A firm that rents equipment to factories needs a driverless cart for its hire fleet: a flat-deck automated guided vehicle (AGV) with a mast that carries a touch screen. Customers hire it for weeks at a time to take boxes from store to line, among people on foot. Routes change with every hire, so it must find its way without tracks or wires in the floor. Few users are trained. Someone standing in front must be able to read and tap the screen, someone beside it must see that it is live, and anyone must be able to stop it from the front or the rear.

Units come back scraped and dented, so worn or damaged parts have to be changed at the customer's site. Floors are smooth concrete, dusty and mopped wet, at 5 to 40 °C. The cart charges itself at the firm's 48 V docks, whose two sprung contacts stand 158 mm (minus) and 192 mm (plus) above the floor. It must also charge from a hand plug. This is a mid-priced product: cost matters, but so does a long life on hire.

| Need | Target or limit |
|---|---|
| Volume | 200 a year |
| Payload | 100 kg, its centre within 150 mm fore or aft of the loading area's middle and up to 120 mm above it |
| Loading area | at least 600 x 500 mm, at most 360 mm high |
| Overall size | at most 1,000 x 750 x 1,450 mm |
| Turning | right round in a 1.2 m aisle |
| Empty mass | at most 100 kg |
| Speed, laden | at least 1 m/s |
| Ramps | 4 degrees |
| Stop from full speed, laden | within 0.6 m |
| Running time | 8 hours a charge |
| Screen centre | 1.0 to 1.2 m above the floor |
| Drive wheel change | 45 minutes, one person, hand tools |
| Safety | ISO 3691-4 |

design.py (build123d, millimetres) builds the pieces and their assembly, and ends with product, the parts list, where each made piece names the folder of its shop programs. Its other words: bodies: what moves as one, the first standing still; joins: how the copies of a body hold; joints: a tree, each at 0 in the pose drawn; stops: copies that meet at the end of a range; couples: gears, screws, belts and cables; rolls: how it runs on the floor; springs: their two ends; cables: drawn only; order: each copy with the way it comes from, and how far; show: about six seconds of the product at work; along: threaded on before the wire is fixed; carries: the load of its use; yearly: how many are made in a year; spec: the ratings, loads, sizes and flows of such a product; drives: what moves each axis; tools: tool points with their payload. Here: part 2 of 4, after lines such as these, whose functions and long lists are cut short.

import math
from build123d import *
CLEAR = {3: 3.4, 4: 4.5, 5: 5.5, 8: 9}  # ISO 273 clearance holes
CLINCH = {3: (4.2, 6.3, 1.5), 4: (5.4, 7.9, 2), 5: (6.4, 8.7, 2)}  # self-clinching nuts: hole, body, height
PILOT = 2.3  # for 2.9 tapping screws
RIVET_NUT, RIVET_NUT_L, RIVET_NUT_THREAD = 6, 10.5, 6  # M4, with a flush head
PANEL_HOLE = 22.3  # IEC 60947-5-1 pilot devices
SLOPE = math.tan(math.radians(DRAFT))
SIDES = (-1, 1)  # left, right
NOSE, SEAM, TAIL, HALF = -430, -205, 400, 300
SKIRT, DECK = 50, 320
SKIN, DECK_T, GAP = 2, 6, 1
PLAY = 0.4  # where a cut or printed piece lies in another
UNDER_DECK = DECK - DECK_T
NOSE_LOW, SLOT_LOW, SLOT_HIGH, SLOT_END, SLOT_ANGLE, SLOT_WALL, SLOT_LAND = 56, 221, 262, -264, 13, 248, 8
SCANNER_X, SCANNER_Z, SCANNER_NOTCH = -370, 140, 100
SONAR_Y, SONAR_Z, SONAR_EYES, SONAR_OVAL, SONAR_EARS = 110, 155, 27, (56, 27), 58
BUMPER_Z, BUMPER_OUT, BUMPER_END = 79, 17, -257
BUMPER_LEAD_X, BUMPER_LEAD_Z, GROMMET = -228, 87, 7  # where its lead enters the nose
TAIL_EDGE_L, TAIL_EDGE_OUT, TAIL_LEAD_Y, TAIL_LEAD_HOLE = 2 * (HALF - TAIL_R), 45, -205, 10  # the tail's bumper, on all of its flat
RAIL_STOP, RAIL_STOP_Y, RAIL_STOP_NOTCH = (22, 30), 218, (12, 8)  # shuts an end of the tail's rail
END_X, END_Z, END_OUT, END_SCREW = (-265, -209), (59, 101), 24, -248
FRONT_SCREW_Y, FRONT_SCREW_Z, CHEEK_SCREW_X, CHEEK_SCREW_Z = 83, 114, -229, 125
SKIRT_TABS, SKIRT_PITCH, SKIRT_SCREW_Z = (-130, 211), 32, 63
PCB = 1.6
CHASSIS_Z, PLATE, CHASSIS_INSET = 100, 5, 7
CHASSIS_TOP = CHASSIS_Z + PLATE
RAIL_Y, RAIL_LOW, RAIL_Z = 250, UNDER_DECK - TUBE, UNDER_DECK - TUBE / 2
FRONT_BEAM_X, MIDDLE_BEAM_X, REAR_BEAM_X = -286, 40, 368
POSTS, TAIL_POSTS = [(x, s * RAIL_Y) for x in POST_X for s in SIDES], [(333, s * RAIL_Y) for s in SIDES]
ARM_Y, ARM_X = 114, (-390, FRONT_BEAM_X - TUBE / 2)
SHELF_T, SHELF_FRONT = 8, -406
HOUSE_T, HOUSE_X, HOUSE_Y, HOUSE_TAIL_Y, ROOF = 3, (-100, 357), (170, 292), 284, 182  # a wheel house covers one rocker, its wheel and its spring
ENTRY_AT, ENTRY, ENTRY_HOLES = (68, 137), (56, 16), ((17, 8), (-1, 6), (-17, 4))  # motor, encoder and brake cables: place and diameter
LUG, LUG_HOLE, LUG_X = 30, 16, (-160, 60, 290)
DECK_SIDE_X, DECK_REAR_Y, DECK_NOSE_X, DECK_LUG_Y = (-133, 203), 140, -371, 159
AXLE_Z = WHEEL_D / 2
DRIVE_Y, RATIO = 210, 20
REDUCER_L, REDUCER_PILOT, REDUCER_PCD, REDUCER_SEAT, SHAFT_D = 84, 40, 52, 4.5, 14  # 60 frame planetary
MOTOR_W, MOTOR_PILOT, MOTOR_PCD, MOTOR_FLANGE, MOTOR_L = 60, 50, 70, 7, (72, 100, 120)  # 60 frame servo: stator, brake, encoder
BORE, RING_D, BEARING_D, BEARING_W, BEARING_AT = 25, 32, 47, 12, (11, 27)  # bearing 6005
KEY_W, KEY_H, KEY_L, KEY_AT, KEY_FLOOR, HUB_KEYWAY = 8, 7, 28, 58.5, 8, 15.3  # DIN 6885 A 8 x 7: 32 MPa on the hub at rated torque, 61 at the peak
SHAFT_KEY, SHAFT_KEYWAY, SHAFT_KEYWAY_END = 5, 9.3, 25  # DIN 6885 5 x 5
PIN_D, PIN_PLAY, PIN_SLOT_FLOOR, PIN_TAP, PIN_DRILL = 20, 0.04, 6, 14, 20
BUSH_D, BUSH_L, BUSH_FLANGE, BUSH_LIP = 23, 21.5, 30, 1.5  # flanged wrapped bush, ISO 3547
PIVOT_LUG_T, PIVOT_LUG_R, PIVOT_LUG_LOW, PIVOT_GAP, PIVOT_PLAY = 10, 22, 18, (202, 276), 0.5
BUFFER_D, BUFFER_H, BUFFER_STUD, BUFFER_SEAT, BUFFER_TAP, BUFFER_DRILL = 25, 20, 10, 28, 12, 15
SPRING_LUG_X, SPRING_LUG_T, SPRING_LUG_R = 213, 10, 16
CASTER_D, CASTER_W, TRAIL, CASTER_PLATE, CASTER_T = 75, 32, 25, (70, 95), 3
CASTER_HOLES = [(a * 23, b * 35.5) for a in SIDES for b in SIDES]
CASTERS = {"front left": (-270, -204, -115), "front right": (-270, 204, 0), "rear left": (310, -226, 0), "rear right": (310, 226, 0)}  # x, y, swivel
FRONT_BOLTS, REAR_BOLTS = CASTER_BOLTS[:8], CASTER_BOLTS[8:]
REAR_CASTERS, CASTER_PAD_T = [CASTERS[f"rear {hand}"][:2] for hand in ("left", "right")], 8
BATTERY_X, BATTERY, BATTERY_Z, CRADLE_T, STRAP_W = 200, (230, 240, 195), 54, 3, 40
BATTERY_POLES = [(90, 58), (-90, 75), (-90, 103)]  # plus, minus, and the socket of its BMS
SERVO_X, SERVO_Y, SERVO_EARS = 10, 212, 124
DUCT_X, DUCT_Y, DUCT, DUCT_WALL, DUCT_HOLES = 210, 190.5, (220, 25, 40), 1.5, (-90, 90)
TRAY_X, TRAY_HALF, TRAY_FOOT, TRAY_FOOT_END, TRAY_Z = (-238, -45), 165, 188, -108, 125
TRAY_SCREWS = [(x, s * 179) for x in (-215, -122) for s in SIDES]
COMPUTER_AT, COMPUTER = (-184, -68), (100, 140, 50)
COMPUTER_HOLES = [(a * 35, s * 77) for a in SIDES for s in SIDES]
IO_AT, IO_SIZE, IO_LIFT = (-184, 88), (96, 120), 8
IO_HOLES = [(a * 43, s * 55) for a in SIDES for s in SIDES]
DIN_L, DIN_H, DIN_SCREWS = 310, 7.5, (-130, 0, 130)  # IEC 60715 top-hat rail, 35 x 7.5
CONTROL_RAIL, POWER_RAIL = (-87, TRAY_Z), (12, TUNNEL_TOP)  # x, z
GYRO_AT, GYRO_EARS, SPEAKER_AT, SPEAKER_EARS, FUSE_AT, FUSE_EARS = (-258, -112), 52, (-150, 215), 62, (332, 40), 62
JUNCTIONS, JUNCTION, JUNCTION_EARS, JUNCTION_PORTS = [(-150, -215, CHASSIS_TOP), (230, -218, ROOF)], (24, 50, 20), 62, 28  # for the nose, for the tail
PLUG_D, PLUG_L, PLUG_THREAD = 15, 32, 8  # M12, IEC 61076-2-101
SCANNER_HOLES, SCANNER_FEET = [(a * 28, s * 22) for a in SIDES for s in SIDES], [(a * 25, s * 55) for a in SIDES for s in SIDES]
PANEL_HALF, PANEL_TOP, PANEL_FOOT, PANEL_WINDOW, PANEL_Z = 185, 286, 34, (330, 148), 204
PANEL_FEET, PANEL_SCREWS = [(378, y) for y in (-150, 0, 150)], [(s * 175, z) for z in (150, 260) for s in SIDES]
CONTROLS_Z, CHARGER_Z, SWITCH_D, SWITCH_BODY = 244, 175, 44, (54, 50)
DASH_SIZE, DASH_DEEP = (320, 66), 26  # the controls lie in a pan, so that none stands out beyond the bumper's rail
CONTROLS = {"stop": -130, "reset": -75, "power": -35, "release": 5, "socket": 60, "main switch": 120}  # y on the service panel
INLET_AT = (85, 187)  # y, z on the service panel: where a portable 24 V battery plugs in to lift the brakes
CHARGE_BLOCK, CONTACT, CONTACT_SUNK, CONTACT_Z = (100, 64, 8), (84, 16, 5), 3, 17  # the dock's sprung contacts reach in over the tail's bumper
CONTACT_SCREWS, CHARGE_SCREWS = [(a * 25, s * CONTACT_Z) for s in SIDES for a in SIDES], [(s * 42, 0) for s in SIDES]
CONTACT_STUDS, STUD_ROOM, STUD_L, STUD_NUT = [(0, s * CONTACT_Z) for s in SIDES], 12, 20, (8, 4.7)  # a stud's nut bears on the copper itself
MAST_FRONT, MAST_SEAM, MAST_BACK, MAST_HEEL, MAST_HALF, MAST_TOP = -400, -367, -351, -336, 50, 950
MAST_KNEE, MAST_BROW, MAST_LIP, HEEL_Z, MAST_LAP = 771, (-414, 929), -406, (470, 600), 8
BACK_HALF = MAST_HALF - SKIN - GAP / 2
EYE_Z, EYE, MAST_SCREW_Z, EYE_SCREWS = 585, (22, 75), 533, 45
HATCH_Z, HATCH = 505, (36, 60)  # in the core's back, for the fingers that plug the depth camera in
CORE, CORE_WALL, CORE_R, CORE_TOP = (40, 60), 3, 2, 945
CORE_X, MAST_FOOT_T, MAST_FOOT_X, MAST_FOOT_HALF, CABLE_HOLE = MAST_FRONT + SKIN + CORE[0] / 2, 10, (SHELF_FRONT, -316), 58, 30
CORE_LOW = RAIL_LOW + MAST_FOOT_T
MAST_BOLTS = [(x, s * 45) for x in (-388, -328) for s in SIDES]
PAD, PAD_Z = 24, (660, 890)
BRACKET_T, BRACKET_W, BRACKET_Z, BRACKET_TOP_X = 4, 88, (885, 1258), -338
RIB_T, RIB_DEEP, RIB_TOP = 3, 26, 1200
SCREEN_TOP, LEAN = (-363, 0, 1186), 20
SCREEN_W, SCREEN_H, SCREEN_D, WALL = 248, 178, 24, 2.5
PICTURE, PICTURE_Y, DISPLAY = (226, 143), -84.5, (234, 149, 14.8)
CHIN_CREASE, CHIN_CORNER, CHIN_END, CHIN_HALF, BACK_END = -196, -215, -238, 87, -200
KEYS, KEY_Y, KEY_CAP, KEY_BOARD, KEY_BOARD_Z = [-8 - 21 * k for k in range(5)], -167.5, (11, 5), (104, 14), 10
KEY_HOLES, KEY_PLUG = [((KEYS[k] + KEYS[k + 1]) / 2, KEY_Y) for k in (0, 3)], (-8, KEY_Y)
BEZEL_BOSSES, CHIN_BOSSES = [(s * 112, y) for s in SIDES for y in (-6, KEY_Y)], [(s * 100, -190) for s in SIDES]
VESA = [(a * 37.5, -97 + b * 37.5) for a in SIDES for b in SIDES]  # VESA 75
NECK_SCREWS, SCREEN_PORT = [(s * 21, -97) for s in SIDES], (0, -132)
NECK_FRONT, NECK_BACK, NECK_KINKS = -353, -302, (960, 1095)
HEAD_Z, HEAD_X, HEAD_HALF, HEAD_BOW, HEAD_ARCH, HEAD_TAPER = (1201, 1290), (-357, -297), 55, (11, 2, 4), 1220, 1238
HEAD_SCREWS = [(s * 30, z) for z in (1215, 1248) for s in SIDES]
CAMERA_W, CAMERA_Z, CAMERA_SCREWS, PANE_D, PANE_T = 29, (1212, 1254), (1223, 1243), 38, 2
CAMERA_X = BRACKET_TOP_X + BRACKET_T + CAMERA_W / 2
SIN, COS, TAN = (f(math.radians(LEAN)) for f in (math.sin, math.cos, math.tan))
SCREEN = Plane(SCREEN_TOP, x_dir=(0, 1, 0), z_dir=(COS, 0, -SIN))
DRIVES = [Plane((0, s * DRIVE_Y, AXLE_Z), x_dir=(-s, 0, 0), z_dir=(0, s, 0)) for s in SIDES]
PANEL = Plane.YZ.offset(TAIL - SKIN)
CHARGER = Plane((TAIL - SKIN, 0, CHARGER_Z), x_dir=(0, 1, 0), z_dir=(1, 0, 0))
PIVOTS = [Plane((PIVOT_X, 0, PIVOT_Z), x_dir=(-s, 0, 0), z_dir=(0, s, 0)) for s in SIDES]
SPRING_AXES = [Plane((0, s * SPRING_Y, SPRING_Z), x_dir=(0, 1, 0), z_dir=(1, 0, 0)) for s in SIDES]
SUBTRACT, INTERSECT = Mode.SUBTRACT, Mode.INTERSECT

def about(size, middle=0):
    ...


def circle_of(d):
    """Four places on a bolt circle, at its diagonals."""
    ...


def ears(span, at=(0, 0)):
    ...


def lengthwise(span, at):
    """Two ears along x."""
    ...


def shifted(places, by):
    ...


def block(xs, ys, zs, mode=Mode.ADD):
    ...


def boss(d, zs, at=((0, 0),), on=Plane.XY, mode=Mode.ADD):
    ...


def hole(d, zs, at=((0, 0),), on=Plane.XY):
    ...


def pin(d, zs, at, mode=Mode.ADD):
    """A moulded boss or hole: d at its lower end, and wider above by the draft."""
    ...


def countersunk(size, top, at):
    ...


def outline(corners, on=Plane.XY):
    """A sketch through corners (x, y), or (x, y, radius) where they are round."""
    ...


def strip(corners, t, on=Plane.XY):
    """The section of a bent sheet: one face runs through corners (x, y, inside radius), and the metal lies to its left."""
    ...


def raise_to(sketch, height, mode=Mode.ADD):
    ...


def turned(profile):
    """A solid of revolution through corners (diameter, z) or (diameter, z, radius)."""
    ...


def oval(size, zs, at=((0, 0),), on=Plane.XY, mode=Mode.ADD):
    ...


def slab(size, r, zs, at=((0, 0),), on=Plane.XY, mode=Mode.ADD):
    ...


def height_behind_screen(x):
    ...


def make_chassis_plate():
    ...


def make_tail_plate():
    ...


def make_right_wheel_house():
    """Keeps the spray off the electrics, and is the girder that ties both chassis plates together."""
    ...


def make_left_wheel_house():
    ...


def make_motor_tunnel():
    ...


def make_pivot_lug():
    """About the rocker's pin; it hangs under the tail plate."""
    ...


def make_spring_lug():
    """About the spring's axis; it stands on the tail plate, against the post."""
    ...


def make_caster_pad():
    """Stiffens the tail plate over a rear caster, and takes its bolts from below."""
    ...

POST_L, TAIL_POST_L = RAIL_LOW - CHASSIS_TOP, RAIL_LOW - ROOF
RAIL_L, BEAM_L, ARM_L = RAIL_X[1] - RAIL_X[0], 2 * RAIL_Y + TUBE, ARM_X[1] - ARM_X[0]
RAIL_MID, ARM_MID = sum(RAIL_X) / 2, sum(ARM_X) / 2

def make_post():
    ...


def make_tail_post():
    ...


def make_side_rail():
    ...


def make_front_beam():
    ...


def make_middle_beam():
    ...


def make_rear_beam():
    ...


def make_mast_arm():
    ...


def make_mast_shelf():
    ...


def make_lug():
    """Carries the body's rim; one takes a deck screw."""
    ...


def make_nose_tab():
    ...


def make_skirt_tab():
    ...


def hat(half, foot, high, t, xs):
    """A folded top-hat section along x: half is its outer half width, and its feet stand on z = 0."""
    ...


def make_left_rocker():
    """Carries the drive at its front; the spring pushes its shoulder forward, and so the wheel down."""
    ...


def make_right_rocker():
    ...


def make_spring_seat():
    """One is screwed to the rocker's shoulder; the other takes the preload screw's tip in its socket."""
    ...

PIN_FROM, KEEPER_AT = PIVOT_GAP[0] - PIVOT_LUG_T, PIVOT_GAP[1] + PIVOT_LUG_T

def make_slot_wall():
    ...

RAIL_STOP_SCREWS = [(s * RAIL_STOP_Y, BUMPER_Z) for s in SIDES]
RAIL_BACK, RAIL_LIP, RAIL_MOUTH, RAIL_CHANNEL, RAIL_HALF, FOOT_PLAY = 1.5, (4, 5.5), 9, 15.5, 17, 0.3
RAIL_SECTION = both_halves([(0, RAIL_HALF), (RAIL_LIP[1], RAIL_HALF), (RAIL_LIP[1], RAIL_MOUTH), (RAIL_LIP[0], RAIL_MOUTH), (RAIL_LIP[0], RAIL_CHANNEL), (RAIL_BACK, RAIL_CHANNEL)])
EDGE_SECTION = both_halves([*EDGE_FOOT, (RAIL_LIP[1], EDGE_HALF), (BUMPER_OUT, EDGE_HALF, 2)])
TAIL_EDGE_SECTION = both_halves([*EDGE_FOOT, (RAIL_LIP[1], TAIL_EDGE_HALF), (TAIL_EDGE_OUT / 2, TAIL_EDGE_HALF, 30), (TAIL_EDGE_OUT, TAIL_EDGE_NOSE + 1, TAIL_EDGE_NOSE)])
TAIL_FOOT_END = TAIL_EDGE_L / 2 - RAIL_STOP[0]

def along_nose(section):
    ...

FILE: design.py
def make_bumper_edge():
    with BuildPart() as part:
        along_nose(EDGE_SECTION)
    return part.part


def make_tail_rail():
    """Along z."""
    with BuildPart() as part:
        extrude(outline(RAIL_SECTION), TAIL_EDGE_L / 2, both=True)
        hole(TAIL_LEAD_HOLE, (0, RAIL_BACK), [(0, -TAIL_LEAD_Y)], Plane.YZ)
        hole(CLEAR[4], (0, RAIL_BACK), ears(2 * RAIL_STOP_Y), Plane.YZ)
    return part.part


def make_tail_edge():
    """Its foot is cut back for the rail's stops.."""
    with BuildPart() as part:
        extrude(outline(TAIL_EDGE_SECTION), TAIL_EDGE_L / 2, both=True)
        for s in SIDES:
            block((0, RAIL_LIP[1] + GAP), about(2 * RAIL_HALF), (s * TAIL_FOOT_END, s * TAIL_EDGE_L / 2), SUBTRACT)
    return part.part


def make_rail_stop():
    """About its screw."""
    inner = TAIL_FOOT_END - RAIL_STOP_Y
    with BuildPart() as part:
        slab(RAIL_STOP, 2, (0, SKIN), [(inner + RAIL_STOP[0] / 2, 0)])
        oval(RAIL_STOP_NOTCH, (0, SKIN), [(inner, 0)], mode=SUBTRACT)
        hole(CLINCH[4][0], (0, SKIN))
    return part.part


def make_left_bumper_end():
    """y = 0 lies on the nose, z = 0 at the bumper's middle."""
    low, high = (z - BUMPER_Z for z in END_Z)
    with BuildPart() as part:
        extrude(outline([(0, low), (0, high), (-END_OUT, high, 8), (-END_OUT, low, 2)], Plane.YZ.offset(END_X[0])), END_X[1] - END_X[0], dir=(1, 0, 0))
        chamfer([e for end in (0, -1) for e in part.faces().sort_by(Axis.X)[end].edges() if e.center().Y < -1], 1)
        block((END_X[0], BUMPER_END + 0.3), (-5.8, 0), about(34.6), SUBTRACT)
        block((END_X[0], BUMPER_END + 0.3), (-BUMPER_OUT - 0.3, 0), about(26.6), SUBTRACT)
        block((END_SCREW + 7, END_X[1] - 3), (-BUMPER_OUT, 0), about(28), SUBTRACT)
        block((BUMPER_END, END_SCREW + 7), (-13, 0), about(6, BUMPER_LEAD_Z - BUMPER_Z), SUBTRACT)  # for the lead
        hole(CLEAR[4], (0, END_OUT), [(END_SCREW, 0)], Plane.XZ)
        hole(7.6, (END_OUT - 5, END_OUT), [(END_SCREW, 0)], Plane.XZ)
    return part.part


def make_right_bumper_end():
    with BuildPart() as part:
        add(make_left_bumper_end())
        mirror(about=Plane.XZ, mode=Mode.REPLACE)
    return part.part


SONAR_DEEP = 12
EYES = [(s * SONAR_EYES / 2, 0) for s in SIDES]
SONAR_SCREWS = [(s * SONAR_EARS / 2, 0) for s in SIDES]


def make_sonar_holder():
    """z = 0 is the outer face of the nose."""
    with BuildPart() as part:
        slab((SONAR_EARS + 10, SONAR_OVAL[1] + 8), 8, (-SONAR_DEEP, -SKIN))
        oval(SONAR_OVAL, (-SKIN, 0))
        hole(16 + 2 * PLAY, (-SONAR_DEEP, 0), EYES)
        with Locations(*[(x, y, -2) for x, y in EYES]):
            Cone(8 + PLAY, 11.5, 4, mode=SUBTRACT)
        hole(PILOT, (-SONAR_DEEP, -SKIN - 1.5), SONAR_SCREWS)
    return part.part


# ---------------------------------------------------------------- mast

CORE_L = CORE_TOP - CORE_LOW
EYE_BODY, EYE_SOCKET = (24, 90), 16


def make_mast_core():
    """About its axis, from its lower end."""
    eye = EYE_Z - CORE_LOW
    with BuildPart() as part:
        slab(CORE, CORE_R, (0, CORE_L))
        block(about(CORE[0] - 2 * CORE_WALL), about(CORE[1] - 2 * CORE_WALL), (0, CORE_L), SUBTRACT)
        slab([v + GAP for v in EYE_BODY], 4, (-CORE[0], 0), [(0, eye)], Plane.YZ, SUBTRACT)
        slab(HATCH, 8, (0, CORE[0]), [(0, HATCH_Z - CORE_LOW)], Plane.YZ, SUBTRACT)
        hole(RIVET_NUT, (-CORE[0], 0), [(0, MAST_SCREW_Z - CORE_LOW)], Plane.YZ)
        hole(CLEAR[3], (0, CORE[0]), ears(EYE_SCREWS, (0, eye)), Plane.YZ)
    return part.part


def make_mast_foot():
    with BuildPart() as part:
        slab((MAST_FOOT_X[1] - MAST_FOOT_X[0], 2 * MAST_FOOT_HALF), 8, (0, MAST_FOOT_T), [(sum(MAST_FOOT_X) / 2, 0)])
        hole(CABLE_HOLE, (0, MAST_FOOT_T), [(CORE_X, 0)])
        hole(CLEAR[8], (0, MAST_FOOT_T), MAST_BOLTS)
    return part.part


PAD_T = MAST_BACK - SKIN - CORE_X - CORE[0] / 2


def make_cover_pad():
    with BuildPart() as part:
        slab((2 * PAD, PAD), 4, (0, PAD_T))
        hole(4, (0, PAD_T))
    return part.part


BRACKET_FRONT, BRACKET_BEND = MAST_FRONT + SKIN - BRACKET_T, 1.5 * BRACKET_T


def make_screen_bracket():
    line = [(BRACKET_TOP_X, BRACKET_Z[1]), *[(x, height_behind_screen(x), BRACKET_BEND) for x in (BRACKET_TOP_X, BRACKET_FRONT)], (BRACKET_FRONT, BRACKET_Z[0])]
    leaning, upright = (SCREEN_D, SCREEN_D + BRACKET_T), (BRACKET_TOP_X, BRACKET_TOP_X + BRACKET_T)
    with BuildPart() as part:
        extrude(strip(line, BRACKET_T, Plane.XZ), BRACKET_W / 2, both=True)
        hole(CLEAR[4], leaning, VESA, SCREEN)
        hole(4, leaning, NECK_SCREWS, SCREEN)
        slab((36, 30), 6, leaning, [SCREEN_PORT], SCREEN, SUBTRACT)
        hole(4, upright, HEAD_SCREWS, Plane.YZ)
        hole(CLEAR[3], upright, [(0, z) for z in CAMERA_SCREWS], Plane.YZ)
    return part.part


def make_bracket_rib():
    """Follows the screen bracket's back, from the core's side."""
    def edge(out, radii):
        low, high = BRACKET_FRONT + out, BRACKET_TOP_X + out
        return [(low, BRACKET_Z[0]), *[(x, height_behind_screen(x - out / COS), r) for x, r in zip((low, high), radii)], (high, RIB_TOP)]

    with BuildPart() as part:
        raise_to(outline(edge(BRACKET_T, (BRACKET_BEND, BRACKET_BEND + BRACKET_T)) + edge(BRACKET_T + RIB_DEEP, (RIB_DEEP, RIB_DEEP))[::-1]), RIB_T)
    return part.part


def cheeks(corners, half):
    for y in (-half, half - SKIN):
        extrude(outline(corners, Plane.XZ.offset(-y)), SKIN, dir=(0, 1, 0))


def make_mast_front():
    root = MAST_FRONT + 2 * SKIN
    with BuildPart() as part:
        raise_to(strip([(MAST_SEAM, MAST_HALF), (MAST_FRONT, MAST_HALF, SKIN), (MAST_FRONT, -MAST_HALF, SKIN), (MAST_SEAM, -MAST_HALF)], SKIN, Plane.XY.offset(DECK)), MAST_KNEE - DECK)
        cheeks([(MAST_SEAM, MAST_KNEE), (MAST_SEAM, MAST_TOP), (MAST_LIP, MAST_TOP), MAST_BROW, (MAST_FRONT, MAST_KNEE + SKIN), (root, MAST_KNEE + SKIN), (root, MAST_KNEE)], MAST_HALF)
        slab(EYE, 3, (MAST_FRONT, root), [(0, EYE_Z)], Plane.YZ, SUBTRACT)
        hole(CLEAR[4], (MAST_FRONT, root), [(0, MAST_SCREW_Z)], Plane.YZ)
    return part.part


def make_mast_brow():
    with BuildPart() as part:
        extrude(strip([(MAST_LIP, MAST_TOP - 0.1), (*MAST_BROW, SKIN), (MAST_FRONT, MAST_KNEE)], SKIN, Plane.XZ), MAST_HALF - SKIN, both=True)
    return part.part


def make_mast_back():
    root, lap = MAST_BACK - 2 * SKIN, MAST_SEAM - MAST_LAP
    with BuildPart() as part:
        raise_to(strip([(lap, -BACK_HALF), (MAST_BACK, -BACK_HALF, SKIN), (MAST_BACK, BACK_HALF, SKIN), (lap, BACK_HALF)], SKIN, Plane.XY.offset(HEEL_Z[1])), MAST_TOP - HEEL_Z[1])
        cheeks([(lap, HEEL_Z[1]), (lap, DECK), (MAST_HEEL, DECK), (MAST_HEEL, HEEL_Z[0]), (MAST_BACK, HEEL_Z[1] - SKIN), (root, HEEL_Z[1] - SKIN), (root, HEEL_Z[1])], BACK_HALF)
        hole(CLEAR[4], (root, MAST_BACK), [(0, z) for z in PAD_Z], Plane.YZ)
    return part.part


def make_mast_heel():
    with BuildPart() as part:
        extrude(strip([(MAST_HEEL, DECK), (MAST_HEEL, HEEL_Z[0], SKIN), (MAST_BACK, HEEL_Z[1])], SKIN, Plane.XZ), BACK_HALF - SKIN, both=True)
    return part.part


# ---------------------------------------------------------------- bezel, chin and head of sintered nylon, their aluminium back, and the moulded neck

BACK_Z = SCREEN_D - WALL


def make_bezel():
    inside = SCREEN_W - 2 * WALL
    with BuildPart() as part:
        raise_to(outline([(-SCREEN_W / 2, -SCREEN_H), (SCREEN_W / 2, -SCREEN_H), (SCREEN_W / 2, 0, 2), (-SCREEN_W / 2, 0, 2)]), SCREEN_D)
        block(about(inside), (WALL - SCREEN_H, -WALL), (WALL, SCREEN_D), SUBTRACT)
        block(about(inside), (-SCREEN_H, -WALL), (BACK_Z, SCREEN_D), SUBTRACT)
        slab(PICTURE, 1, (0, WALL), [(0, PICTURE_Y)], mode=SUBTRACT)
        chamfer(part.faces().sort_by(Axis.Z)[0].inner_wires()[0].edges(), 1)
        oval([v + 2 * PLAY for v in KEY_CAP], (0, WALL), [(x, KEY_Y) for x in KEYS], mode=SUBTRACT)
        for s in SIDES:  # ribs that centre the display
            block((s * (DISPLAY[0] / 2 + 0.3), s * inside / 2), about(100, PICTURE_Y), (WALL, WALL + 5))
            block(about(20, 60), (PICTURE_Y + s * (DISPLAY[1] / 2 + 0.3), -WALL if s > 0 else WALL - SCREEN_H), (WALL, WALL + 5))
        boss(7, (WALL, BACK_Z), BEZEL_BOSSES)
        boss(7, (WALL, KEY_BOARD_Z), KEY_HOLES)
        hole(PILOT, (BACK_Z - 10, BACK_Z), BEZEL_BOSSES)
        hole(PILOT, (WALL - 1, KEY_BOARD_Z), KEY_HOLES)
    return part.part


def make_chin():
    half, inside, top = SCREEN_W / 2, SCREEN_W - 2 * WALL, -SCREEN_H - 0.3
    with BuildPart() as part:
        raise_to(outline([(-half, top), (-half, CHIN_CORNER), (-CHIN_HALF, CHIN_END), (CHIN_HALF, CHIN_END), (half, CHIN_CORNER), (half, top)]), SCREEN_D)
        extrude(outline([(top, 0), (CHIN_CREASE, 0), (CHIN_END, SCREEN_D - 4), (CHIN_END, SCREEN_D), (top, SCREEN_D)], Plane.YZ), half, both=True, mode=INTERSECT)
        extrude(outline([(top - WALL, WALL), (CHIN_CREASE, WALL + 0.3), (CHIN_CORNER + 2, 11), (CHIN_CORNER + 2, BACK_Z), (top - WALL, BACK_Z)], Plane.YZ), inside / 2, both=True, mode=SUBTRACT)
        block(about(inside), (BACK_END - PLAY, top), (BACK_Z, SCREEN_D), SUBTRACT)
        boss(7, (WALL, BACK_Z), CHIN_BOSSES)
        hole(PILOT, (BACK_Z - 10, BACK_Z), CHIN_BOSSES)
    return part.part


def make_screen_back():
    with BuildPart() as part:
        block(about(SCREEN_W - 2 * WALL - 2 * PLAY), (BACK_END, -WALL - PLAY), (BACK_Z, SCREEN_D))
        hole(CLINCH[4][0], (BACK_Z, SCREEN_D), VESA)
        hole(CLEAR[5], (BACK_Z, SCREEN_D), NECK_SCREWS)
        hole(CLEAR[3], (BACK_Z, SCREEN_D), BEZEL_BOSSES + CHIN_BOSSES)
        for x, y in BEZEL_BOSSES[::2]:  # the top holes open to the edge
            block(about(CLEAR[3], x), (y, 0), (BACK_Z, SCREEN_D), SUBTRACT)
        slab((36, 30), 6, (BACK_Z, SCREEN_D), [SCREEN_PORT], mode=SUBTRACT)
    return part.part


def make_key_board():
    with BuildPart() as part:
        slab(KEY_BOARD, 1, (0, PCB))
        hole(3.2, (0, PCB), [(x - KEYS[2], 0) for x, _ in KEY_HOLES])
    return part.part


ABOVE_SCREEN = Plane(SCREEN_TOP, x_dir=(0, 1, 0), z_dir=(SIN, 0, COS))
SCREW_FLOOR = 4.5
NECK_FACE, NECK_SEAT, NECK_DEEP = SCREEN_D + 0.2, SCREEN_D + BRACKET_T, 100


def on_screen(x, z):
    """A place of the side view, as the screen's y and z."""
    return tuple(SCREEN.to_local_coords(Vector(x, 0, z)))[1:]


NECK_EDGE = [on_screen(MAST_LIP, MAST_TOP), on_screen(MAST_LIP, height_behind_screen(MAST_LIP - 0.2 / COS)), (0, NECK_FACE)]


def neck_half(z, wall=0):
    return MAST_HALF - wall - SLOPE * (z - NECK_FACE)


def neck_body(wall):
    """The neck's outside, or the room inside it, in the screen's frame."""
    foot = MAST_TOP - wall
    back = [(MAST_BACK - wall, foot), (MAST_BACK - wall, NECK_KINKS[0] + wall / 6), (NECK_BACK - wall, NECK_KINKS[1] + wall / 6), (NECK_BACK - wall, HEAD_Z[0])]
    with BuildPart() as part:
        extrude(outline([on_screen(*p) for p in (*back, (NOSE, HEAD_Z[0]), (NOSE, foot))], Plane.YZ), 2 * MAST_HALF, both=True)
        extrude(outline([(s * neck_half(z, wall), z) for s, z in ((-1, 0), (1, 0), (1, NECK_DEEP), (-1, NECK_DEEP))], Plane.XZ), HALF, both=True, mode=INTERSECT)
        fillet([e for e in part.edges() if abs(e.center().X) > 1 and (SCREEN.from_local_coords(e.center())).X > MAST_BACK - wall - 1 and abs((e % 0).Y) > 0.7
                and e.center().Z > NECK_FACE], 4 - wall)
        top = [(-SLOPE * (NECK_DEEP - NECK_FACE), NECK_DEEP), on_screen(NECK_BACK, MAST_TOP)]
        if not wall:
            extrude(outline(NECK_EDGE + top, Plane.YZ), 2 * MAST_HALF, both=True, mode=INTERSECT)
    return part.part


def make_neck():
    with BuildPart() as part:
        add(neck_body(0))
        add(neck_body(WALL), mode=SUBTRACT)
        pin(12, (NECK_SEAT, NECK_DEEP), NECK_SCREWS)
        add(neck_body(0), mode=INTERSECT)
        fillet([e for f in part.faces().filter_by(GeomType.CONE) for e in f.edges() if e.bounding_box().min.Z > NECK_SEAT + 1], 1)
        hole(CLEAR[4], (NECK_SEAT, NECK_DEEP), NECK_SCREWS)
        pin(8, (NECK_SEAT + WALL, NECK_DEEP), NECK_SCREWS, SUBTRACT)
    return part.part


def head_body(wall):
    """The head's outside, or the room inside it: bowed faces that taper into the neck."""
    (front, back), half, (nose, cheek, nape) = (HEAD_X[0] + wall, HEAD_X[1] - wall), HEAD_HALF - wall, HEAD_BOW
    neck, low = (NECK_FRONT + wall, NECK_BACK - wall), HEAD_Z[0] - 50
    with BuildPart() as part:
        with BuildSketch(Plane.XY.offset(low)) as section:
            with BuildLine():
                ThreePointArc((front, -half), (front - nose, 0), (front, half))
                ThreePointArc((back, -half), (back + nape, 0), (back, half))
                for s in SIDES:
                    ThreePointArc((front, s * half), ((front + back) / 2, s * (half + cheek)), (back, s * half))
            make_face()
            fillet(section.vertices(), 4 - wall)
        extrude(amount=HEAD_Z[1] - wall - low, dir=(0, 0, 1))
        extrude(outline([(neck[0], low), (neck[1], low), (neck[1], HEAD_Z[0]), (back + nape + 1, HEAD_TAPER), (back + nape + 1, HEAD_Z[1]),
                         (front - nose - 1, HEAD_Z[1]), (front - nose - 1, HEAD_ARCH), (neck[0], HEAD_Z[0])], Plane.XZ), 2 * half, both=True, mode=INTERSECT)
        flank = [(MAST_HALF - wall, low), (MAST_HALF - wall, HEAD_Z[0]), (half + cheek + 1, HEAD_TAPER), (half + cheek + 1, HEAD_Z[1])]
        extrude(outline(flank + [(-y, z) for y, z in flank[::-1]], Plane.YZ.offset(CAMERA_X)), 2 * half, both=True, mode=INTERSECT)
    return part.part


def make_head():
    seat = BRACKET_TOP_X + BRACKET_T
    with BuildPart() as part:
        add(head_body(0))
        add(head_body(WALL), mode=SUBTRACT)
        boss(13, (seat, HEAD_X[1] + 10), HEAD_SCREWS, Plane.YZ)
        boss(PANE_D + 4, (HEAD_Z[1] - PANE_T - 2, HEAD_Z[1]), [(CAMERA_X, 0)])
        add(head_body(0), mode=INTERSECT)
        hole(CLEAR[4], (seat, 0), HEAD_SCREWS, Plane.YZ)
        hole(8.5, (seat + SCREW_FLOOR, 0), HEAD_SCREWS, Plane.YZ)
        hole(PANE_D + 2, (HEAD_Z[1] - PANE_T, HEAD_Z[1]), [(CAMERA_X, 0)])
        hole(PANE_D - 10, (HEAD_TAPER, HEAD_Z[1]), [(CAMERA_X, 0)])
        split(bisect_by=ABOVE_SCREEN.offset(0.2))
    return part.part

# ---------------------------------------------------------------- carriers of the electrics

TRAY_NUTS = shifted(COMPUTER_HOLES, COMPUTER_AT) + [(CONTROL_RAIL[0], y) for y in DIN_SCREWS]


def make_electronics_tray():
    high = TRAY_Z - CHASSIS_TOP
    with BuildPart() as part:
        hat(TRAY_HALF, TRAY_FOOT, high, SKIN, TRAY_X)
        block((TRAY_FOOT_END, TRAY_X[1]), about(2 * TRAY_FOOT), (0, 3 * SKIN), SUBTRACT)
        hole(CLEAR[5], (0, SKIN), TRAY_SCREWS)
        hole(CLINCH[4][0], (0, high), TRAY_NUTS)
        hole(CLINCH[3][0], (0, high), shifted(IO_HOLES, IO_AT))
    return part.part


def make_io_board():
    with BuildPart() as part:
        slab(IO_SIZE, 3, (0, PCB))
        hole(3.2, (0, PCB), IO_HOLES)
    return part.part


def make_scanner_bracket():
    high = SCANNER_Z - CHASSIS_TOP
    with BuildPart() as part:
        hat(40, 66, high, SKIN, about(80))
        hole(CLEAR[4], (0, high), SCANNER_HOLES)
        hole(CLINCH[5][0], (0, SKIN), SCANNER_FEET)
    return part.part


PANEL_NUTS = PANEL_SCREWS + shifted(CHARGE_SCREWS, (0, CHARGER_Z))
TAIL_SONARS, TAIL_SONAR_SEAT = [(s * SONAR_Y, SONAR_Z) for s in SIDES], -SKIN - IO_LIFT  # on standoffs behind the panel
TAIL_EYES, TAIL_STANDOFFS = ([place for at in TAIL_SONARS for place in shifted(places, at)] for places in (EYES, SONAR_SCREWS))


def make_service_panel():
    face = TAIL - SKIN
    with BuildPart() as part:
        extrude(strip([(face - PANEL_FOOT, CHASSIS_TOP), (face, CHASSIS_TOP, SKIN), (face, PANEL_TOP)], SKIN, Plane.XZ), PANEL_HALF, both=True)
        hole(CLINCH[5][0], (CHASSIS_TOP, CHASSIS_TOP + SKIN), PANEL_FEET)
        hole(CLINCH[4][0], (-SKIN, 0), PANEL_NUTS, PANEL)
        slab(DASH_SIZE, SKIN, (-SKIN, 0), [(0, CONTROLS_Z)], PANEL, SUBTRACT)
        hole(16 + 2 * PLAY, (-SKIN, 0), TAIL_EYES, PANEL)
        hole(PANEL_HOLE, (-SKIN, 0), [INLET_AT], PANEL)
        hole(CLINCH[3][0], (-SKIN, 0), TAIL_STANDOFFS, PANEL)
        slab((68, 52), 5, (-SKIN, 0), on=CHARGER, mode=SUBTRACT)
    return part.part


def make_control_pan():
    """A folded tray behind the service panel's window; z = 0 is the back of its floor. Its corners are welded shut, which is not drawn"""
    long, wide, relief = DASH_SIZE[0] + 2 * SKIN, DASH_SIZE[1] + 2 * SKIN, 3 * SKIN
    with BuildPart() as part:
        for wall, mode in ((0, Mode.ADD), (SKIN, SUBTRACT)):
            with BuildPart(mode=mode) as box:
                block(about(long - 2 * wall), about(wide - 2 * wall), (wall, DASH_DEEP))
                fillet(box.faces().sort_by(Axis.Z)[0].edges(), 2 * SKIN - wall)
        for x in about(long):
            for s in SIDES:
                block(about(2 * relief, x), about(2 * relief, s * wide / 2), (0, relief), SUBTRACT)
                block(about(2 * SKIN, x), (s * DASH_SIZE[1] / 2, s * (DASH_SIZE[1] - GAP) / 2), (0, DASH_DEEP), SUBTRACT)
        hole(PANEL_HOLE, (0, SKIN), [(y, 0) for y in CONTROLS.values()])
    return part.part


def make_charge_block():
    top = CHARGE_BLOCK[2]
    with BuildPart() as part:
        slab(CHARGE_BLOCK[:2], 8, (0, top))
        oval([v + 2 * PLAY for v in CONTACT[:2]], (top - CONTACT_SUNK, top), [(0, s * CONTACT_Z) for s in SIDES], mode=SUBTRACT)
        hole(CLEAR[4], (0, top), CONTACT_SCREWS)
        hole(STUD_ROOM, (0, top), CONTACT_STUDS)
        countersunk(4, top, CHARGE_SCREWS)
    return part.part


def make_charge_contact():
    with BuildPart() as part:
        oval(CONTACT[:2], (0, CONTACT[2]))
        countersunk(4, CONTACT[2], [(x, 0) for x, _ in CONTACT_SCREWS[:2]])
        countersunk(5, CONTACT[2], [(0, 0)])
    return part.part


# ---------------------------------------------------------------- bought: fasteners

def hexagon(across, zs, mode=Mode.ADD):
    with BuildSketch(Plane.XY.offset(zs[0])) as sketch:
        RegularPolygon(across / 2, 6, major_radius=False)
    extrude(sketch.sketch, zs[1] - zs[0], mode=mode)


def shank(d, length):
    return [(0, -length), (d - 0.8, -length), (d, 0.4 - length)]


def make_cap_screw(d, length):
    head, key = {3: (5.5, 2.5), 4: (7, 3), 5: (8.5, 4), 8: (13, 6)}[d]
    with BuildPart() as part:
        turned([*shank(d, length), (d, 0), (head, 0), (head, 0.9 * d), (head - 0.2 * d, d), (0, d)])
        hexagon(key, (0.45 * d, d), SUBTRACT)
    return part.part


def make_button_screw(d, length):
    head, high, key = {3: (5.7, 1.65, 2), 4: (7.6, 2.2, 2.5), 5: (9.5, 2.75, 3)}[d]
    with BuildPart() as part:
        turned([*shank(d, length), (d, 0), (head, 0), (head, 0.15 * high), (0.9 * head, 0.45 * high), (0.45 * head, high), (0, high)])
        hexagon(key, (0.4 * high, high), SUBTRACT)
    return part.part


def make_flat_screw(d, length):
    head, key = 2.24 * d, {4: 2.5, 5: 3, 8: 5}[d]
    with BuildPart() as part:
        turned([*shank(d, length), (d, (d - head) / 2), (head, 0), (0, 0)])
        hexagon(key, (-0.44 * d, 0), SUBTRACT)
    return part.part


def make_tapping_screw(length):
    with BuildPart() as part:
        turned([(0, -length), (0.6, -length), (2.9, 2.3 - length), (2.9, 0), (5.5, 0), (5.5, 1.4), (3.6, 2.4), (0, 2.4)])
        block(about(2.8), about(0.7), (1.1, 2.4), SUBTRACT)
        block(about(0.7), about(2.8), (1.1, 2.4), SUBTRACT)
    return part.part


def make_hex_bolt(length):
    with BuildPart() as part:
        turned([*shank(8, length), (8, 0), (0, 0)])
        hexagon(13, (0, 5.3))
    return part.part


def make_nut(d, across, high):
    with BuildPart() as part:
        hexagon(across, (0, high))
        hole(d, (0, high))
    return part.part


def make_lock_nut(d):
    across, flats, high = {4: (7, 3.2, 5), 8: (13, 6.8, 9.2)}[d]
    with BuildPart() as part:
        hexagon(across, (0, flats))
        turned([(0, flats), (0.94 * across, flats), (0.94 * across, 0.9 * high), (0.8 * across, high), (0, high)])
        hole(d, (0, high))
    return part.part


def make_clinch_nut(d):
    neck, body, high = CLINCH[d]
    with BuildPart() as part:
        turned([(d, -0.9), (neck, -0.9), (neck, 0), (body, 0), (body, high), (d, high)])
    return part.part


def make_rivet_nut():
    """The bulge that it forms behind the wall is left out"""
    plain = RIVET_NUT_THREAD - RIVET_NUT_L
    with BuildPart() as part:
        turned([(CLEAR[4], 0), (RIVET_NUT, 0), (RIVET_NUT, -RIVET_NUT_L), (4, -RIVET_NUT_L), (4, plain), (CLEAR[4], plain)])
    return part.part


def make_sleeve(inside, outside, zs):
    """A standoff, or a ball bearing's ring."""
    with BuildPart() as part:
        boss(outside, zs)
        hole(inside, zs)
    return part.part


def make_grommet():
    with BuildPart() as part:
        half = [(4, -1.5), (GROMMET + 2, -1.5, 0.7), (GROMMET + 2, 0), (GROMMET, 0)]
        turned(half + [(c[0], SKIN - c[1], *c[2:]) for c in half[::-1]])
    return part.part


def make_cable_entry():
    """Split, so that it goes round cables that have their plugs on."""
    with BuildPart() as part:
        oval(ENTRY, (0, PLATE))
        for zs in ((-1.5, 0), (PLATE, PLATE + 1.5)):
            oval([size + 2 for size in ENTRY], zs)
        for x, d in ENTRY_HOLES:
            hole(d + 1, (-1.5, PLATE + 1.5), [(x, 0)])
    return part.part


def make_pivot_bush():
    """z = 0 is the tube's end."""
    with BuildPart() as part:
        turned([(PIN_D, BUSH_LIP - BUSH_L), (BUSH_D - 0.6, BUSH_LIP - BUSH_L), (BUSH_D + 0.04, BUSH_LIP - BUSH_L + 1), (BUSH_D + 0.04, 0), (BUSH_FLANGE, 0), (BUSH_FLANGE, BUSH_LIP), (PIN_D, BUSH_LIP)])
    return part.part


def make_buffer():
    with BuildPart() as part:
        turned([*shank(6, BUFFER_STUD), (6, 0), (BUFFER_D, 0), (BUFFER_D, BUFFER_H, 2), (0, BUFFER_H)])
    return part.part


def make_wheel_key():
    with BuildPart() as part:
        oval((KEY_L, KEY_W), (0, KEY_H))
    return part.part


# ---------------------------------------------------------------- bought: casters, and the drive train

def make_reducer_case():
    with BuildPart() as part:
        boss(MOTOR_W, (24 - REDUCER_L, 0))
        slab((MOTOR_W, MOTOR_W), 5, (-REDUCER_L, 24 - REDUCER_L))
        boss(REDUCER_PILOT - 0.04, (0, 3))
        for d, zs in ((MOTOR_PILOT, (-REDUCER_L, 3.5 - REDUCER_L)), (28, (-REDUCER_L, -50)), (48, (-52, -14)), (17.1, (-14, 3))):
            hole(d, zs)
        hole(5, (-10, 0), circle_of(REDUCER_PCD))
        hole(4, (-REDUCER_L, 12 - REDUCER_L), circle_of(MOTOR_PCD))
    return part.part


def make_reducer_input():
    with BuildPart() as part:
        turned([(SHAFT_D, 5 - REDUCER_L), (27.9, 5 - REDUCER_L), (27.9, -51.8), (47, -51.8), (47, -34), (0, -34), (0, -53), (SHAFT_D, -53)])
    return part.part


def make_reducer_output():
    with BuildPart() as part:
        turned([(0, -33.5), (47, -33.5), (47, -14.1), (17, -14.1), (17, 3.5), (SHAFT_D - 0.02, 3.5), (SHAFT_D - 0.02, 29.5), (SHAFT_D - 1, 30), (0, 30)])
        block((0, 9), about(SHAFT_KEY - 0.02), (6, SHAFT_KEYWAY_END - 1))
    return part.part


MOTOR_SOCKETS = (-40, -86, -110)  # power, brake, encoder
SOCKET_TOP = MOTOR_W / 2 + 10


def motor_section(zs, socket):
    slab((MOTOR_W, MOTOR_W), 5, zs)
    hole(16, (zs[0], min(zs[1], -MOTOR_FLANGE)), circle_of(MOTOR_PCD + 6))
    block(about(20), (MOTOR_W / 2, SOCKET_TOP), about(14, socket))


def make_motor_stator():
    with BuildPart() as part:
        motor_section((-MOTOR_L[0], 0), MOTOR_SOCKETS[0])
        boss(MOTOR_PILOT - 0.04, (0, 3))
        hole(CLEAR[4], (-MOTOR_FLANGE, 0), circle_of(MOTOR_PCD))
        hole(SHAFT_D + 0.1, (-MOTOR_L[0], 3))
        hole(31, (-60.1, -13.9))
    return part.part


def make_motor_rotor():
    with BuildPart() as part:
        boss(SHAFT_D, (8 - MOTOR_L[2], 30))
        boss(30, (-60, -14))
    return part.part


def make_motor_brake():
    with BuildPart() as part:
        motor_section((-MOTOR_L[1], -MOTOR_L[0]), MOTOR_SOCKETS[1])
        hole(SHAFT_D + 0.4, (-MOTOR_L[1], 0))
    return part.part


def make_motor_encoder():
    with BuildPart() as part:
        motor_section((-MOTOR_L[2], -MOTOR_L[1]), MOTOR_SOCKETS[2])
        hole(SHAFT_D + 0.4, (6 - MOTOR_L[2], 0))
    return part.part


def make_caster_plate():
    """Casters stand about their swivel axis, on the floor."""
    with BuildPart() as part:
        slab(CASTER_PLATE, 8, (CHASSIS_Z - CASTER_T, CHASSIS_Z))
        boss(58, (91, CHASSIS_Z - CASTER_T))
        boss(12, (80, 91))
        boss(20, (78, 81.9))
        hole(CLEAR[8], (0, CHASSIS_Z), CASTER_HOLES)
    return part.part


def make_caster_fork():
    axle = (TRAIL, CASTER_D / 2)
    with BuildPart() as part:
        boss(62, (82, 90.9))
        for y in (-CASTER_W / 2 - 3.5, CASTER_W / 2 + 0.5):
            extrude(outline([(-24, 83), (TRAIL - 10, axle[1] - 11, 9), (TRAIL + 13, axle[1] - 11, 9), (24, 83)], Plane.XZ.offset(-y)), 3, dir=(0, 1, 0))
        boss(10, about(CASTER_W + 13), [axle], Plane.XZ)
        hole(12.1, (82, 91))
    return part.part


def make_caster_wheel():
    w = CASTER_W / 2
    with BuildPart() as part:
        half = [(10.1, w), (22, w), (24, w - 5), (CASTER_D - 16, w - 5), (CASTER_D - 14, w), (CASTER_D, w, 2)]
        turned([(c[0], -c[1], *c[2:]) for c in half] + half[::-1])
    return part.part


# ---------------------------------------------------------------- bought: sensors, controls and switchgear

def make_scanner():
    """Stands on its bracket; the conical hood looks out through the slot."""
    floor, roof = SLOT_LOW - SCANNER_Z, SLOT_HIGH - SCANNER_Z
    with BuildPart() as part:
        slab((96, 100), 18, (0, floor - 3))
        turned([(0, floor - 3), (94, floor - 3), (94, floor + 1, 2), (62, floor + 1), (86, roof - 7), (86, roof - 3), (0, roof - 3)])
        block((34, 48), about(60), (floor - 3, roof - 3))
        boss(16, (48, 54), [(y, 40) for y in (-16, 16)], Plane.YZ)
        hole(4, (0, 10), SCANNER_HOLES)
    return part.part


def make_sonar():
    with BuildPart() as part:
        slab((SONAR_EARS + 8, 22), 3, (-SONAR_DEEP - 2, -SONAR_DEEP))
        boss(16, (-SONAR_DEEP, -4), EYES)
        block(about(44), about(18), (-SONAR_DEEP - 10, -SONAR_DEEP - 2))
        hole(CLEAR[3], (-SONAR_DEEP - 2, 0), SONAR_SCREWS)
    return part.part


BARREL = 14


def make_stop_button():
    with BuildPart() as part:
        turned([(0, -BARREL), (22, -BARREL), (22, 0), (33, 0), (33, 27), (40, 28, 1), (40, 33, 3), (0, 33)])
    return part.part


def make_push_button():
    with BuildPart() as part:
        turned([(0, -BARREL), (22, -BARREL), (22, 0), (28, 0), (28, 4, 1.5), (20, 4), (20, 5), (0, 5)])
    return part.part


def make_release_switch():
    """A button that springs back, sunk in a guard collar."""
    with BuildPart() as part:
        turned([(0, -BARREL), (22, -BARREL), (22, 0), (28, 0), (28, 12, 1.5), (23, 12), (23, 5), (20, 5), (20, 7, 1), (0, 7)])
    return part.part


def make_main_switch():
    """Its handle takes a padlock."""
    with BuildPart() as part:
        turned([(0, -BARREL), (22, -BARREL), (22, 0), (SWITCH_D, 0), (SWITCH_D, 4, 1.5), (0, 4)])
        slab((10, 40), 4, (4, 17))
        hole(7, about(10), [(12, 10.5)], Plane.YZ)
    return part.part


def make_charge_socket():
    """Two power sleeves and two pilot sleeves lie deep in a keyed insulator."""
    with BuildPart() as part:
        turned([(0, -BARREL), (22, -BARREL), (22, 0), (32, 0), (32, 6, 1.5), (20, 6), (20, -6), (17, -6), (17, 5), (0, 5)])
        block(about(3), (7, 9), (-6, 5), SUBTRACT)
        hole(3.7, (-10, 5), [(s * 4.5, 1) for s in SIDES])
        hole(1.7, (-10, 5), [(s * 2.5, -4.5) for s in SIDES])
    return part.part


def make_release_inlet():
    """Two pins lie deep in a bore that is too narrow for the charging plug."""
    with BuildPart() as part:
        turned([(0, -BARREL), (22, -BARREL), (22, 0), (28, 0), (28, 6, 1.5), (14, 6), (14, -8), (0, -8)])
        boss(2.5, (-9, 2), [(s * 3.5, 0) for s in SIDES])
    return part.part


def make_contact_block(d, deep):
    """Screws onto a pilot device from behind its panel."""
    with BuildPart() as part:
        boss(d, (-deep, -SKIN))
        hole(22, (-BARREL - 1, 0))
    return part.part


def make_display():
    with BuildPart() as part:
        block(about(DISPLAY[0]), about(DISPLAY[1], PICTURE_Y), (WALL, WALL + DISPLAY[2]))
        block(about(56), (SCREEN_PORT[1] - 12, PICTURE_Y + 40), (WALL + DISPLAY[2], BACK_Z - 1))
    return part.part


def make_key_switch():
    with BuildPart() as part:
        block(about(6), about(6), (WALL + 2, KEY_BOARD_Z))
        oval(KEY_CAP, (-1, WALL + 2))
    return part.part


def make_depth_camera():
    deep = CORE[0] - CORE_WALL
    with BuildPart() as part:
        slab(EYE_BODY, 5, (0, deep), on=Plane.YZ)
        hole(8, (0, 0.5), [(0, z) for z in (-26, 0, 26)], Plane.YZ)
        oval((8.4, 2.6), (-6.5, 0), on=Plane((EYE_SOCKET, 0, -EYE_BODY[1] / 2), x_dir=(0, 1, 0), z_dir=(0, 0, -1)), mode=SUBTRACT)  # USB-C
        hole(3, (deep - 7, deep), ears(EYE_SCREWS), Plane.YZ)
    return part.part


def make_head_camera():
    with BuildPart() as part:
        slab((CAMERA_W, CAMERA_W), 3, CAMERA_Z)
        boss(26, (CAMERA_Z[1], HEAD_Z[1] - PANE_T - 3))
        hole(3, (-CAMERA_W / 2, 6 - CAMERA_W / 2), [(0, z) for z in CAMERA_SCREWS], Plane.YZ)
    return part.part


def make_pane():
    with BuildPart() as part:
        boss(PANE_D, (0, PANE_T))
    return part.part


def make_antenna():
    with BuildPart() as part:
        block(about(16), about(44), (0, 3))
    return part.part


def make_battery():
    with BuildPart() as part:
        slab(BATTERY[:2], 6, (0, BATTERY[2]))
        boss(16, (BATTERY[2], BATTERY[2] + 5), BATTERY_POLES)
        for x in (-70, 60):  # grips
            block(about(22, x), (-70, 20), (BATTERY[2] - 18, BATTERY[2]), SUBTRACT)
    return part.part


def eared(size, high, span):
    """A box that is screwed down by two ears along y."""
    slab((size[0], span + 12), 4, (0, 3))
    slab(size, 3, (3, high))
    hole(CLEAR[4], (0, 3), ears(span))


def make_servo_drive():
    with BuildPart() as part:
        eared((68, SERVO_EARS - 14), 30, SERVO_EARS)
        for x in (-22, 0, 22):
            block(about(14, x), about(96), (30, 38))
    return part.part


def make_gyro():
    with BuildPart() as part:
        eared((34, 38), 18, GYRO_EARS)
    return part.part


def make_main_fuse():
    with BuildPart() as part:
        eared((24, 48), 24, FUSE_EARS)
    return part.part


def make_junction_box():
    with BuildPart() as part:
        eared(JUNCTION[:2], JUNCTION[2], JUNCTION_EARS)
        hole(12, (JUNCTION[2] - PLUG_THREAD - 2, JUNCTION[2]), ears(JUNCTION_PORTS))
    return part.part


def make_lead_plug():
    with BuildPart() as part:
        turned([*shank(12, PLUG_THREAD), (12, 0), (PLUG_D, 0), (PLUG_D, 10), (PLUG_D - 3, 11), (PLUG_D - 3, PLUG_L - 10), (7, PLUG_L), (0, PLUG_L)])
    return part.part


def make_cable_duct():
    """Along x; the cables are pressed in between the lips of its fingers."""
    long, wide, high = DUCT
    with BuildPart() as part:
        block(about(long), about(wide), (0, high))
        block(about(long), about(wide - 2 * DUCT_WALL), (DUCT_WALL, high - DUCT_WALL), SUBTRACT)
        block(about(long), about(wide - 4 * DUCT_WALL), (DUCT_WALL, high), SUBTRACT)
        with Locations((0, 0, high)), GridLocations(20, 0, 10, 1):
            Box(8, wide, 2 * (high - 10), mode=SUBTRACT)
        hole(CLEAR[4], (0, DUCT_WALL), [(x, 0) for x in DUCT_HOLES])
    return part.part


def make_speaker():
    with BuildPart() as part:
        slab((16, SPEAKER_EARS + 12), 4, (0, 3))
        turned([(0, 8), (38, 0), (45, 0), (45, 6), (30, 14), (30, 24), (0, 24)])
        hole(CLEAR[4], (0, 3), ears(SPEAKER_EARS))
    return part.part


def make_computer():
    with BuildPart() as part:
        slab((COMPUTER[0], COMPUTER[1] + 28), 4, (0, 3))
        slab(COMPUTER[:2], 4, (3, COMPUTER[2]))
        for k in range(-7, 8):
            block(about(COMPUTER[0]), about(5, 9 * k), (COMPUTER[2] - 8, COMPUTER[2]), SUBTRACT)
        block((-COMPUTER[0] / 2 - 3, 0), about(COMPUTER[1] - 16), (12, 36))
        hole(CLEAR[4], (0, 3), COMPUTER_HOLES)
    return part.part


def make_din_rail():
    with BuildPart() as part:
        extrude(strip([(-17.5, DIN_H - 1), (-13.5, DIN_H - 1, 0.8), (-13.5, 0, 0.8), (13.5, 0, 0.8), (13.5, DIN_H - 1, 0.8), (17.5, DIN_H - 1)], 1, Plane.XZ), DIN_L / 2, both=True)
        hole(CLEAR[4], (0, 1), [(0, y) for y in DIN_SCREWS])
    return part.part


DIN_UNITS = {"safety": (90, 67.5, 95), "converter": (90, 52.5, 55), "power relay": (90, 18, 60), "brake relay": (90, 18, 60), "charge relay": (90, 18, 60),
             "contactor": (80, 45, 70), "precharge": (90, 22.5, 70), "fuses": (80, 50, 55), "charge diode": (90, 32, 70)}
TERMINAL_DROP = 18


def make_din_unit(kind):
    """A module with a terminal step at each end, and two catches under the rail's flanges."""
    long, wide, high = DIN_UNITS[kind]
    half = [(0, DIN_H), (17.6, DIN_H), (17.6, DIN_H - 1), (17, DIN_H - 1), (18.5, 3), (long / 2, 3), (long / 2, DIN_H + high - TERMINAL_DROP),
            (long / 2 - 20, DIN_H + high - TERMINAL_DROP), (long / 2 - 20, DIN_H + high)]
    with BuildPart() as part:
        extrude(outline(half[1:] + [(-x, z) for x, z in half[:0:-1]], Plane.XZ), wide / 2, both=True)
    return part.part


# ---------------------------------------------------------------- assembly

def put(shape, places, z=0, on=Plane.XY, flip=False):
    """Copies at places (x, y) of one or several planes; flipped ones face the other way."""
    planes = on if isinstance(on, list) else [on]
    return [plane.location * Pos(x, y, z) * Rot(180 * flip, 0, 0) * shape for plane in planes for x, y in places]


def flank(x, side, z, inset=0):
    return Plane((x, side * (HALF - inset), z), x_dir=(-side, 0, 0), z_dir=(0, side, 0))


def prow(x, y=0, z=0):
    return Plane((x, y, z), x_dir=(0, -1, 0), z_dir=(-1, 0, 0))


def slot_wall(side):
    way = math.radians(SLOT_ANGLE)
    return Plane((SLOT_END, side * (HALF - SKIN), (SLOT_LOW + SLOT_HIGH) / 2), x_dir=(-math.sin(way), -side * math.cos(way), 0), z_dir=(math.cos(way), -side * math.sin(way), 0))


ONE = [(0, 0)]
MOTORS = [Plane((0, s * (DRIVE_Y - REDUCER_L), AXLE_Z), x_dir=(0, 0, s), z_dir=(0, s, 0)) for s in SIDES]  # their sockets face the tail
SWIVELS = [Pos(x, y) * Rot(0, 0, angle) for x, y, angle in CASTERS.values()]
CASTER_AXLES = [swivel * Pos(TRAIL, 0, CASTER_D / 2) * Rot(90, 0, 0) for swivel in SWIVELS]
NOSE_TABS = [prow(NOSE + CHASSIS_INSET, s * FRONT_SCREW_Y, CHASSIS_Z) for s in SIDES] + [flank(CHEEK_SCREW_X, s, CHASSIS_Z, CHASSIS_INSET) for s in SIDES]
SKIRT_TAB_PLANES = [flank(x, s, CHASSIS_Z, CHASSIS_INSET) for s in SIDES for x in SKIRT_TABS]
ANTENNAS = [SCREEN.location * Plane((s * neck_half(62, WALL), -130, 62), x_dir=(-s * SLOPE, 0, 1), z_dir=(-s, 0, -SLOPE)).location for s in SIDES]
TAIL_BUMPER = Plane((TAIL, 0, BUMPER_Z), x_dir=(1, 0, 0), z_dir=(0, -1, 0))
RAIL_STOPS = [Plane((TAIL + RAIL_BACK, y, z), x_dir=(0, y, 0), z_dir=(1, 0, 0)) for y, z in RAIL_STOP_SCREWS]
PORTS = [(*place, at[2] + JUNCTION[2]) for at in JUNCTIONS for place in lengthwise(JUNCTION_PORTS, at)]
CONTACT_BACK = CHARGE_BLOCK[2] - CONTACT_SUNK


def controls(*names):
    return [(CONTROLS[name], CONTROLS_Z) for name in names]


if __name__ == "__main__":
    post, tail_post, lug, wall_, buffer, din_rail = make_post(), make_tail_post(), make_lug(), make_slot_wall(), make_buffer(), make_din_rail()
    rail, arm, key, fork, caster_wheel, servo, antenna = make_side_rail(), make_mast_arm(), make_wheel_key(), make_caster_fork(), make_caster_wheel(), make_servo_drive(), make_antenna()
    outer_ring, inner_ring = make_sleeve(RING_D + 0.5, BEARING_D, (0, BEARING_W)), make_sleeve(BORE, RING_D, (0, BEARING_W))
    converter, contactor, skin_screw, clinch4, clinch5 = make_din_unit("converter"), make_din_unit("contactor"), make_button_screw(4, 8), make_clinch_nut(4), make_clinch_nut(5)
    rib, rivet_nut, bush, junction, lead_plug = make_bracket_rib(), make_rivet_nut(), make_pivot_bush(), make_junction_box(), make_lead_plug()
    sonar, standoff, board_screw = make_sonar(), make_sleeve(3, CLINCH[3][0], (0, SKIN + IO_LIFT)), make_button_screw(3, 6)
    spring_seat, brake_relay = make_spring_seat(), make_din_unit("brake relay")
    bearing_planes = [drive.offset(z) for drive in DRIVES for z in BEARING_AT]
    assembly = Compound(children=[
        Pos(0, 0, CHASSIS_Z) * make_chassis_plate(),  # Chassis plate-1
        Pos(0, 0, CHASSIS_Z) * make_tail_plate(),  # Tail plate-1
        Pos() * make_left_wheel_house(),  # Left wheel house-1
        Pos() * make_right_wheel_house(),  # Right wheel house-1
        Pos() * make_motor_tunnel(),  # Motor tunnel-1
        *put(make_pivot_lug(), ONE, on=[pivot.offset(y) for pivot in PIVOTS for y in (PIN_FROM, PIVOT_GAP[1])]),  # Pivot lug
        *put(make_spring_lug(), ONE, SPRING_LUG_X, SPRING_AXES),  # Spring lug
        *put(make_caster_pad(), REAR_CASTERS, CHASSIS_TOP),  # Caster pad
        *[Pos(x, y, CHASSIS_TOP + POST_L / 2) * Rot(0, 90, 0) * post for x, y in POSTS],  # Post
        *[Pos(x, y, ROOF + TAIL_POST_L / 2) * Rot(0, 90, 0) * tail_post for x, y in TAIL_POSTS],  # Tail post
        *[Pos(RAIL_MID, s * RAIL_Y, RAIL_Z) * rail for s in SIDES],  # Side rail
        Pos(FRONT_BEAM_X, 0, RAIL_Z) * Rot(0, 0, 90) * make_front_beam(),  # Front beam-1
        Pos(MIDDLE_BEAM_X, 0, RAIL_Z) * Rot(0, 0, 90) * make_middle_beam(),  # Middle beam-1
        Pos(REAR_BEAM_X, 0, RAIL_Z) * Rot(0, 0, 90) * make_rear_beam(),  # Rear beam-1
        *[Pos(ARM_MID, s * ARM_Y, RAIL_Z) * arm for s in SIDES],  # Mast arm
        Pos(0, 0, RAIL_LOW - SHELF_T) * make_mast_shelf(),  # Mast shelf-1
        *[Pos(x, s * BEAM_L / 2, UNDER_DECK - PLATE) * Rot(0, 0, s * 90) * lug for s in SIDES for x in LUG_X],  # Lug
        Pos(ARM_X[1], DECK_LUG_Y, UNDER_DECK - PLATE) * Rot(0, 0, 180) * lug,  # Lug-7
        *put(make_nose_tab(), ONE, on=NOSE_TABS),  # Nose tab
        *put(make_skirt_tab(), ONE, on=SKIRT_TAB_PLANES),  # Skirt tab

        *put(make_caster_plate(), [c[:2] for c in CASTERS.values()]),  # Caster plate
        *[place * fork for place in SWIVELS],  # Caster fork
        *[place * caster_wheel for place in CASTER_AXLES],  # Caster wheel
        *put(make_hex_bolt(20), FRONT_BOLTS, CHASSIS_TOP),  # Caster bolt
        *put(make_lock_nut(8), FRONT_BOLTS, CHASSIS_Z - CASTER_T, flip=True),  # Caster nut
        *put(make_hex_bolt(16), REAR_BOLTS, CHASSIS_Z - CASTER_T, flip=True),  # Pad bolt

        DRIVES[0].location * make_left_rocker(),  # Left rocker-1
        DRIVES[1].location * make_right_rocker(),  # Right rocker-1
